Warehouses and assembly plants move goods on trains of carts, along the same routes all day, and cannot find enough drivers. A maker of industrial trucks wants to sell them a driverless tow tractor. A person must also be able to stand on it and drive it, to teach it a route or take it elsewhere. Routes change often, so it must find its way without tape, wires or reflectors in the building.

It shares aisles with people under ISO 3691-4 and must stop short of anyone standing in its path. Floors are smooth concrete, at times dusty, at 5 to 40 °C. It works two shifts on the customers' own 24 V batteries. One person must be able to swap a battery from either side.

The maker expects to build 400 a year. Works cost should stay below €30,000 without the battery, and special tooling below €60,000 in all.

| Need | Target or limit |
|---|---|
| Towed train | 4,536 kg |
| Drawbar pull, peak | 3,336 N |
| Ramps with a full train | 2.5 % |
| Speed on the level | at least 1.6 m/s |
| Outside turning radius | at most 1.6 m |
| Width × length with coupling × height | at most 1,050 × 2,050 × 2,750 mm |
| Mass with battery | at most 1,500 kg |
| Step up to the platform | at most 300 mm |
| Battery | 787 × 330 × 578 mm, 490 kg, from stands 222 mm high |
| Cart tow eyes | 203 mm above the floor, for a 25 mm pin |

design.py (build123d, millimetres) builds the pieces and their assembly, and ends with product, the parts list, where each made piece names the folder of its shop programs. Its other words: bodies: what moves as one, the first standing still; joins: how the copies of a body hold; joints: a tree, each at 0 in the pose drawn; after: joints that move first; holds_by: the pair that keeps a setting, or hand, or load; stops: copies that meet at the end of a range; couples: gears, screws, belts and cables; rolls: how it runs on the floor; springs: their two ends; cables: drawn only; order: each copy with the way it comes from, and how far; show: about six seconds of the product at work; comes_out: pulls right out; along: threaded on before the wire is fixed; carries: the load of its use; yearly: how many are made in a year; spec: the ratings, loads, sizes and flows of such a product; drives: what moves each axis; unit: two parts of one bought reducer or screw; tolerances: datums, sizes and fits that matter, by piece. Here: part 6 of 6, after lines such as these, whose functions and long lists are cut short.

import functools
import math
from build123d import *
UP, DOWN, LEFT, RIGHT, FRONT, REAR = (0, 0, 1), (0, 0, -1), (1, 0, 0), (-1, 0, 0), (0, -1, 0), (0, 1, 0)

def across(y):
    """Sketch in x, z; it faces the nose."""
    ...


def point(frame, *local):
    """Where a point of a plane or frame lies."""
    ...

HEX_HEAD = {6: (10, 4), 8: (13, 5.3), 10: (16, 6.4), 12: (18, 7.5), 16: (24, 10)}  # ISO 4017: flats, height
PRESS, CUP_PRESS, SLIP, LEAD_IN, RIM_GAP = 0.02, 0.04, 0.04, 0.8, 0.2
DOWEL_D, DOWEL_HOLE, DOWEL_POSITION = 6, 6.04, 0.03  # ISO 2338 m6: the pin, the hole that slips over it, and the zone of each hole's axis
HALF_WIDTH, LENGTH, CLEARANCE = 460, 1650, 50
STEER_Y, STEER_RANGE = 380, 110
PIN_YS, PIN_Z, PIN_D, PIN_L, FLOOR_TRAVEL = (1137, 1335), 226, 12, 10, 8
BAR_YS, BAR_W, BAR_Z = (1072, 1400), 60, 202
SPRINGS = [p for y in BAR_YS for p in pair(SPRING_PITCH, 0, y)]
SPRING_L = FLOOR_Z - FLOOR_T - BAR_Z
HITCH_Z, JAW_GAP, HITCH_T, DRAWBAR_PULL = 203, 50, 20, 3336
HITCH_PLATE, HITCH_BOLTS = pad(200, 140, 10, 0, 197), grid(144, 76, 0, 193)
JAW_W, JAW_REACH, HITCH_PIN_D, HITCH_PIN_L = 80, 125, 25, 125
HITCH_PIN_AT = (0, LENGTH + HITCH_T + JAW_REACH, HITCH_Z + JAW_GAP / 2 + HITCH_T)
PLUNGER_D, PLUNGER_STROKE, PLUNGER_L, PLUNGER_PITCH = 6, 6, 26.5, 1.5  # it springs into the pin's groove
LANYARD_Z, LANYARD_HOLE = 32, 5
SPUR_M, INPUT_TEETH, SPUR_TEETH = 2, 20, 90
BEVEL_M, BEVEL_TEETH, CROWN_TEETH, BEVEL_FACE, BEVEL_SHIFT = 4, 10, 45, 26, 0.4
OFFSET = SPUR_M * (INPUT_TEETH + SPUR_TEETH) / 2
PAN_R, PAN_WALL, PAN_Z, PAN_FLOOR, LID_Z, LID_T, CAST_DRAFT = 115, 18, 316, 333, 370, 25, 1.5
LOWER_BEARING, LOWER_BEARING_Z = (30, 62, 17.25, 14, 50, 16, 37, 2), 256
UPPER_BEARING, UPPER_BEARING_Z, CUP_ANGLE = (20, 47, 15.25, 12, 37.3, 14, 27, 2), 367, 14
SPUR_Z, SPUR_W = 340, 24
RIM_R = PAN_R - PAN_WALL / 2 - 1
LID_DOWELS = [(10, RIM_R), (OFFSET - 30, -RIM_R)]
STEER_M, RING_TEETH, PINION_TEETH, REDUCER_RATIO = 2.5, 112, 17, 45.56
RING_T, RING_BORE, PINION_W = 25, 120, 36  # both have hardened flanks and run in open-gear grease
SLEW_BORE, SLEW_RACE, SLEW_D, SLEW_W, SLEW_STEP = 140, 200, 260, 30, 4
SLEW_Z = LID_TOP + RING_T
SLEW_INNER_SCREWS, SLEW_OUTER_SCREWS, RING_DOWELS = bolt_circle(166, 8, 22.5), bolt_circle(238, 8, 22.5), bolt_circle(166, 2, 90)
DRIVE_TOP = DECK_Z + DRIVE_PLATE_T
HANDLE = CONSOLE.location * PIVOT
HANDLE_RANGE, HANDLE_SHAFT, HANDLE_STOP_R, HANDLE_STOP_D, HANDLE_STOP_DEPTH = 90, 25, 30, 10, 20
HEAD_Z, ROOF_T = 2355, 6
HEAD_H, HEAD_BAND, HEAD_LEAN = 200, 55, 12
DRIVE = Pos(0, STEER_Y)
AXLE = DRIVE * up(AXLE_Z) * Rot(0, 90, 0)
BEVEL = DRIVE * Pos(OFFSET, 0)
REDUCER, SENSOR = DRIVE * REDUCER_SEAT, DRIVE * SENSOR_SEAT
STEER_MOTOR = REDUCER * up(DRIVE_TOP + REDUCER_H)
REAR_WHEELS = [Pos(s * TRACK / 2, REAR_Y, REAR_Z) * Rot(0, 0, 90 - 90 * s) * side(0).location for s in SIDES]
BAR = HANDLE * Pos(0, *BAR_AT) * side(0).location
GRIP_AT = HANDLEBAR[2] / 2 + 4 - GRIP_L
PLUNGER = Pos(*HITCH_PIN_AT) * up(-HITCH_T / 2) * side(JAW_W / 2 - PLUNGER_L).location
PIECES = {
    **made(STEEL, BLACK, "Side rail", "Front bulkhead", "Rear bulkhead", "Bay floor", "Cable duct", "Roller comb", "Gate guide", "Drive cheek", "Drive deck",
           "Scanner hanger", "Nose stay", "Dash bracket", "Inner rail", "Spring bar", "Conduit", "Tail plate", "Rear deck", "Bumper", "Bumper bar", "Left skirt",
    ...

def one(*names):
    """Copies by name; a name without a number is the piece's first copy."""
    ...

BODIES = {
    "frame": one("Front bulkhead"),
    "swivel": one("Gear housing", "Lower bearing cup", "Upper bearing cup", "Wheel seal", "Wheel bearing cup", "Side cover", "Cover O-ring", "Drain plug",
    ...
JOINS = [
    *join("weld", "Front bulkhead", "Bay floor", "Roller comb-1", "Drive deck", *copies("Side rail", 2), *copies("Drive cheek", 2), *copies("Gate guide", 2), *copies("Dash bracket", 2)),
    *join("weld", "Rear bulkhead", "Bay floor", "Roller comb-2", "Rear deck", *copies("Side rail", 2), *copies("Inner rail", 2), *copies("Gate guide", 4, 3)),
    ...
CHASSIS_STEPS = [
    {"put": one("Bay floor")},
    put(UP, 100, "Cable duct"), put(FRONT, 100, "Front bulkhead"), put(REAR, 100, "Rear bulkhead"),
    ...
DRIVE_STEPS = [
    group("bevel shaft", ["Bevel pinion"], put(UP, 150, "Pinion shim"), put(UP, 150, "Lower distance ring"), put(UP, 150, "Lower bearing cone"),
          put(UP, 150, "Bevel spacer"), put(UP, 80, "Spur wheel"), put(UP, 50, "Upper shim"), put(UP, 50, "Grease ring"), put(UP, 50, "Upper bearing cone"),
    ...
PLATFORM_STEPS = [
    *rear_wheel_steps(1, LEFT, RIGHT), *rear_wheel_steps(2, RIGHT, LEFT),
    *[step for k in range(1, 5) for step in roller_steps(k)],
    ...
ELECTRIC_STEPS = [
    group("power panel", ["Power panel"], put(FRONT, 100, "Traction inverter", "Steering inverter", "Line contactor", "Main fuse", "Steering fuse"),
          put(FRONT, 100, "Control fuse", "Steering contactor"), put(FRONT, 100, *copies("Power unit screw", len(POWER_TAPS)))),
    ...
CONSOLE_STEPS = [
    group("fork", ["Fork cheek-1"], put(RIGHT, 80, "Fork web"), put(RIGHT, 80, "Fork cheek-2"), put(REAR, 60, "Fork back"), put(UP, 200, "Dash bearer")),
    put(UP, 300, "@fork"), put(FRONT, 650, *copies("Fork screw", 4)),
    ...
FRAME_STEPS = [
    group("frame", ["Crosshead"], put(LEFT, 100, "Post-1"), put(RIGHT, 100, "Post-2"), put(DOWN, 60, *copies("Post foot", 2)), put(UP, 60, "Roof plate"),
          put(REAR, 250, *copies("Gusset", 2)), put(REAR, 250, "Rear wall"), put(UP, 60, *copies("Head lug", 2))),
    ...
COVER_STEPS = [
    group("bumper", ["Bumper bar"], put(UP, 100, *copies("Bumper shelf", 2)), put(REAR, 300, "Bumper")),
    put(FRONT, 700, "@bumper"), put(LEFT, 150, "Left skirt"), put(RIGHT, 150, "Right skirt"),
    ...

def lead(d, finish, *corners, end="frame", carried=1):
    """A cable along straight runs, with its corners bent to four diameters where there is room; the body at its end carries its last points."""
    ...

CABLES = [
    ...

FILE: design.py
    # the hitch pin's lanyard
    lead(2, "steel", *[point(across(LENGTH + HITCH_T), *HITCH_BOLTS[2], -y) for y in (HEX_HEAD[16][1], 45)],
         *[point(Pos(HITCH_PIN_AT), x, 0, z) for x, z in ((95, -90), (60, LANYARD_Z), (0, LANYARD_Z))], end="hitch pin"),
]


def hinge(name, on, where, axis, **more):
    return {"name": name, "type": "hinge", "on": on, "moves": name, "at": where, "axis": axis, **more}


def dowel_holes(spots, z):
    return [{"at": (*p, z), "size": "H7", "position": DOWEL_POSITION} for p in spots]


# The dowels line up the bevel shaft's two bearings, and the motor with the gearbox. Datums: the joint face, the seat or spigot, a dowel hole.
TOLERANCES = {
    "Gear housing": {"datums": [(-RIM_R, 0, LID_Z), (OFFSET + (LOWER_BEARING[1] - CUP_PRESS) / 2, 0, LOWER_BEARING_Z + 5), (*LID_DOWELS[0], LID_Z - 5)],
                     "features": dowel_holes(LID_DOWELS, LID_Z - 5)},
    "Gearbox lid": {"datums": [(-RIM_R, 0, 0), (OFFSET + (UPPER_BEARING[1] - CUP_PRESS) / 2, 0, 5), (*LID_DOWELS[0], 5)],
                    "features": dowel_holes(LID_DOWELS, 5) + dowel_holes(RING_DOWELS, LID_T - 5)},
    "Ring gear": {"datums": [(-RIM_R, 0, 0), ((SLEW_BORE - SLIP) / 2, 0, RING_T + 2), (*RING_DOWELS[0], 5)], "features": dowel_holes(RING_DOWELS, 5)},
}

product = {
    "name": "Driverless tow tractor",
    "yearly": 400,
    "pieces": PIECES,
    "bodies": BODIES,
    "joins": JOINS,
    "tolerances": TOLERANCES,
    "joints": [
        {**hinge("steering", "frame", point(DRIVE, 0, 0, SLEW_Z), UP, range=[-STEER_RANGE, STEER_RANGE]), "moves": "swivel"},
        hinge("drive wheel", "swivel", point(AXLE, 0, 0), LEFT),
        hinge("bevel shaft", "swivel", point(BEVEL, 0, 0, SPUR_Z), UP),
        hinge("traction rotor", "swivel", point(DRIVE, 0, 0, LID_Z), UP),  # it runs in the fixed motor's two bearings alone; its angle is counted from the swivel
        hinge("steering pinion", "frame", point(REDUCER, 0, 0, DRIVE_TOP), UP),
        hinge("steering rotor", "frame", point(STEER_MOTOR, 0, 0), UP),
        hinge("sensor gear", "frame", point(SENSOR, 0, 0, DRIVE_TOP), UP),
        hinge("left wheel", "frame", point(REAR_WHEELS[0], 0, 0), LEFT),
        hinge("right wheel", "frame", point(REAR_WHEELS[1], 0, 0), LEFT),
        hinge("handle", "frame", point(HANDLE, 0, 0), UP, range=[-HANDLE_RANGE, HANDLE_RANGE], holds_by=one("Handle washer-2", "Handle bush-1")),
        hinge("throttle", "handle", point(BAR, 0, 0, -GRIP_AT), LEFT, range=[-30, 30], holds_by="hand"),  # its own spring returns it
        # 190 N or less anywhere on the mat bring it within the range of a switch
        {"name": "floor plate", "type": "slide", "on": "frame", "moves": "floor plate", "at": (0, sum(BAR_YS) / 2, PIN_Z), "axis": DOWN, "range": [0, FLOOR_TRAVEL]},
        {"name": "hitch pin", "type": "slide", "on": "frame", "moves": "hitch pin", "at": HITCH_PIN_AT, "axis": UP, "range": [0, HITCH_PIN_L - 5],
         "comes_out": True, "holds_by": "hand", "after": {"plunger": PLUNGER_STROKE}},
        {"name": "plunger", "type": "slide", "on": "frame", "moves": "plunger", "at": point(PLUNGER, 0, 0), "axis": LEFT, "range": [0, PLUNGER_STROKE],
         "holds_by": "hand"},  # its own spring returns it
    ],
    "stops": [
        *[{"joint": "handle", "at": s * HANDLE_RANGE, "between": one("Handle stop", f"Console rib-{k}")} for s, k in ((1, 2), (-1, 1))],
        {"joint": "floor plate", "at": 0, "between": one("Floor plate", "Floor pin-2")},
        {"joint": "floor plate", "at": FLOOR_TRAVEL, "between": one("Floor plate", "Spring bar")},
        {"joint": "hitch pin", "at": 0, "between": one("Hitch pin", "Upper jaw")},
        *[{"joint": "plunger", "at": end, "between": one("Plunger", "Plunger body")} for end in (0, PLUNGER_STROKE)],
    ],
    "couples": [
        {"follows": "bevel shaft", "drive": "drive wheel", "ratio": -CROWN_TEETH / BEVEL_TEETH, "between": one("Bevel pinion", "Crown wheel")},
        {"follows": "traction rotor", "drive": "bevel shaft", "ratio": -SPUR_TEETH / INPUT_TEETH, "between": one("Input pinion", "Spur wheel")},
        {"follows": "steering pinion", "drive": "steering", "ratio": -RING_TEETH / PINION_TEETH, "between": one("Steering pinion", "Ring gear")},
        {"follows": "sensor gear", "drive": "steering", "ratio": -RING_TEETH / PINION_TEETH, "between": one("Sensor gear", "Ring gear")},
        {"follows": "steering rotor", "drive": "steering pinion", "ratio": REDUCER_RATIO, "between": one("Reducer input", "Reducer output"), "unit": True},
    ],
    "drives": [
        # 1.91 N m x 300 x 0.85
        {"joint": "steering", "by": one("Steering motor", "Steering rotor"), "rated": 480, "peak": 840, "speed": 60, "brake": False},
        # 17.1 N m x 20.25 x 0.93; 662 degrees a second are 1.79 m/s
        {"joint": "drive wheel", "by": one("Traction motor", "Traction rotor"), "rated": 320, "peak": 710, "speed": 662, "brake": True, "with": "steering"},
    ],
    "rolls": {"along": FRONT, "wheels": [["drive wheel", "Drive tyre-1"], ["left wheel", "Rear tyre-1"], ["right wheel", "Rear tyre-2"]], "driven_by": "drive wheel"},
    "springs": [{"copy": f"Floor spring-{k}", "from": ["frame", (*p, BAR_Z)], "to": ["floor plate", (*p, BAR_Z + SPRING_L)]} for k, p in enumerate(SPRINGS, 1)],
    "cables": CABLES,
    "order": [*CHASSIS_STEPS, *DRIVE_STEPS, *PLATFORM_STEPS, *ELECTRIC_STEPS, *CONSOLE_STEPS, *FRAME_STEPS, *COVER_STEPS],
    "show": [
        {"move": {"plunger": PLUNGER_STROKE}, "seconds": 0.2},
        {"move": {"hitch pin": 100}, "seconds": 0.4},
        {"move": {"hitch pin": 0}, "seconds": 0.3},
        {"move": {"plunger": 0}, "seconds": 0.2},
        {"move": {"drive wheel": 400, "throttle": 25}, "seconds": 2},
        {"move": {"steering": 90, "handle": 75, "throttle": 0}, "seconds": 1.5},
        {"move": {"steering": -30, "handle": -25}, "seconds": 2},
        {"move": {"steering": 0, "handle": 0}, "seconds": 0.5},
        {"move": {"drive wheel": 620}, "seconds": 1.1},
    ],
    "carries": [{"on": ["Mat-1"], "newtons": 1200}, {"on": one("Upper jaw", "Lower jaw"), "newtons": DRAWBAR_PULL, "way": REAR}],
    "spec": {"grams": 1340000, "volts": 24, "size": [2 * HALF_WIDTH, None, HEAD_Z + HEAD_H],
             "loads": [{"on": "Hitch pin-1", "newtons": DRAWBAR_PULL, "way": REAR, "at": (*HITCH_PIN_AT[:2], HITCH_Z)}]},
}
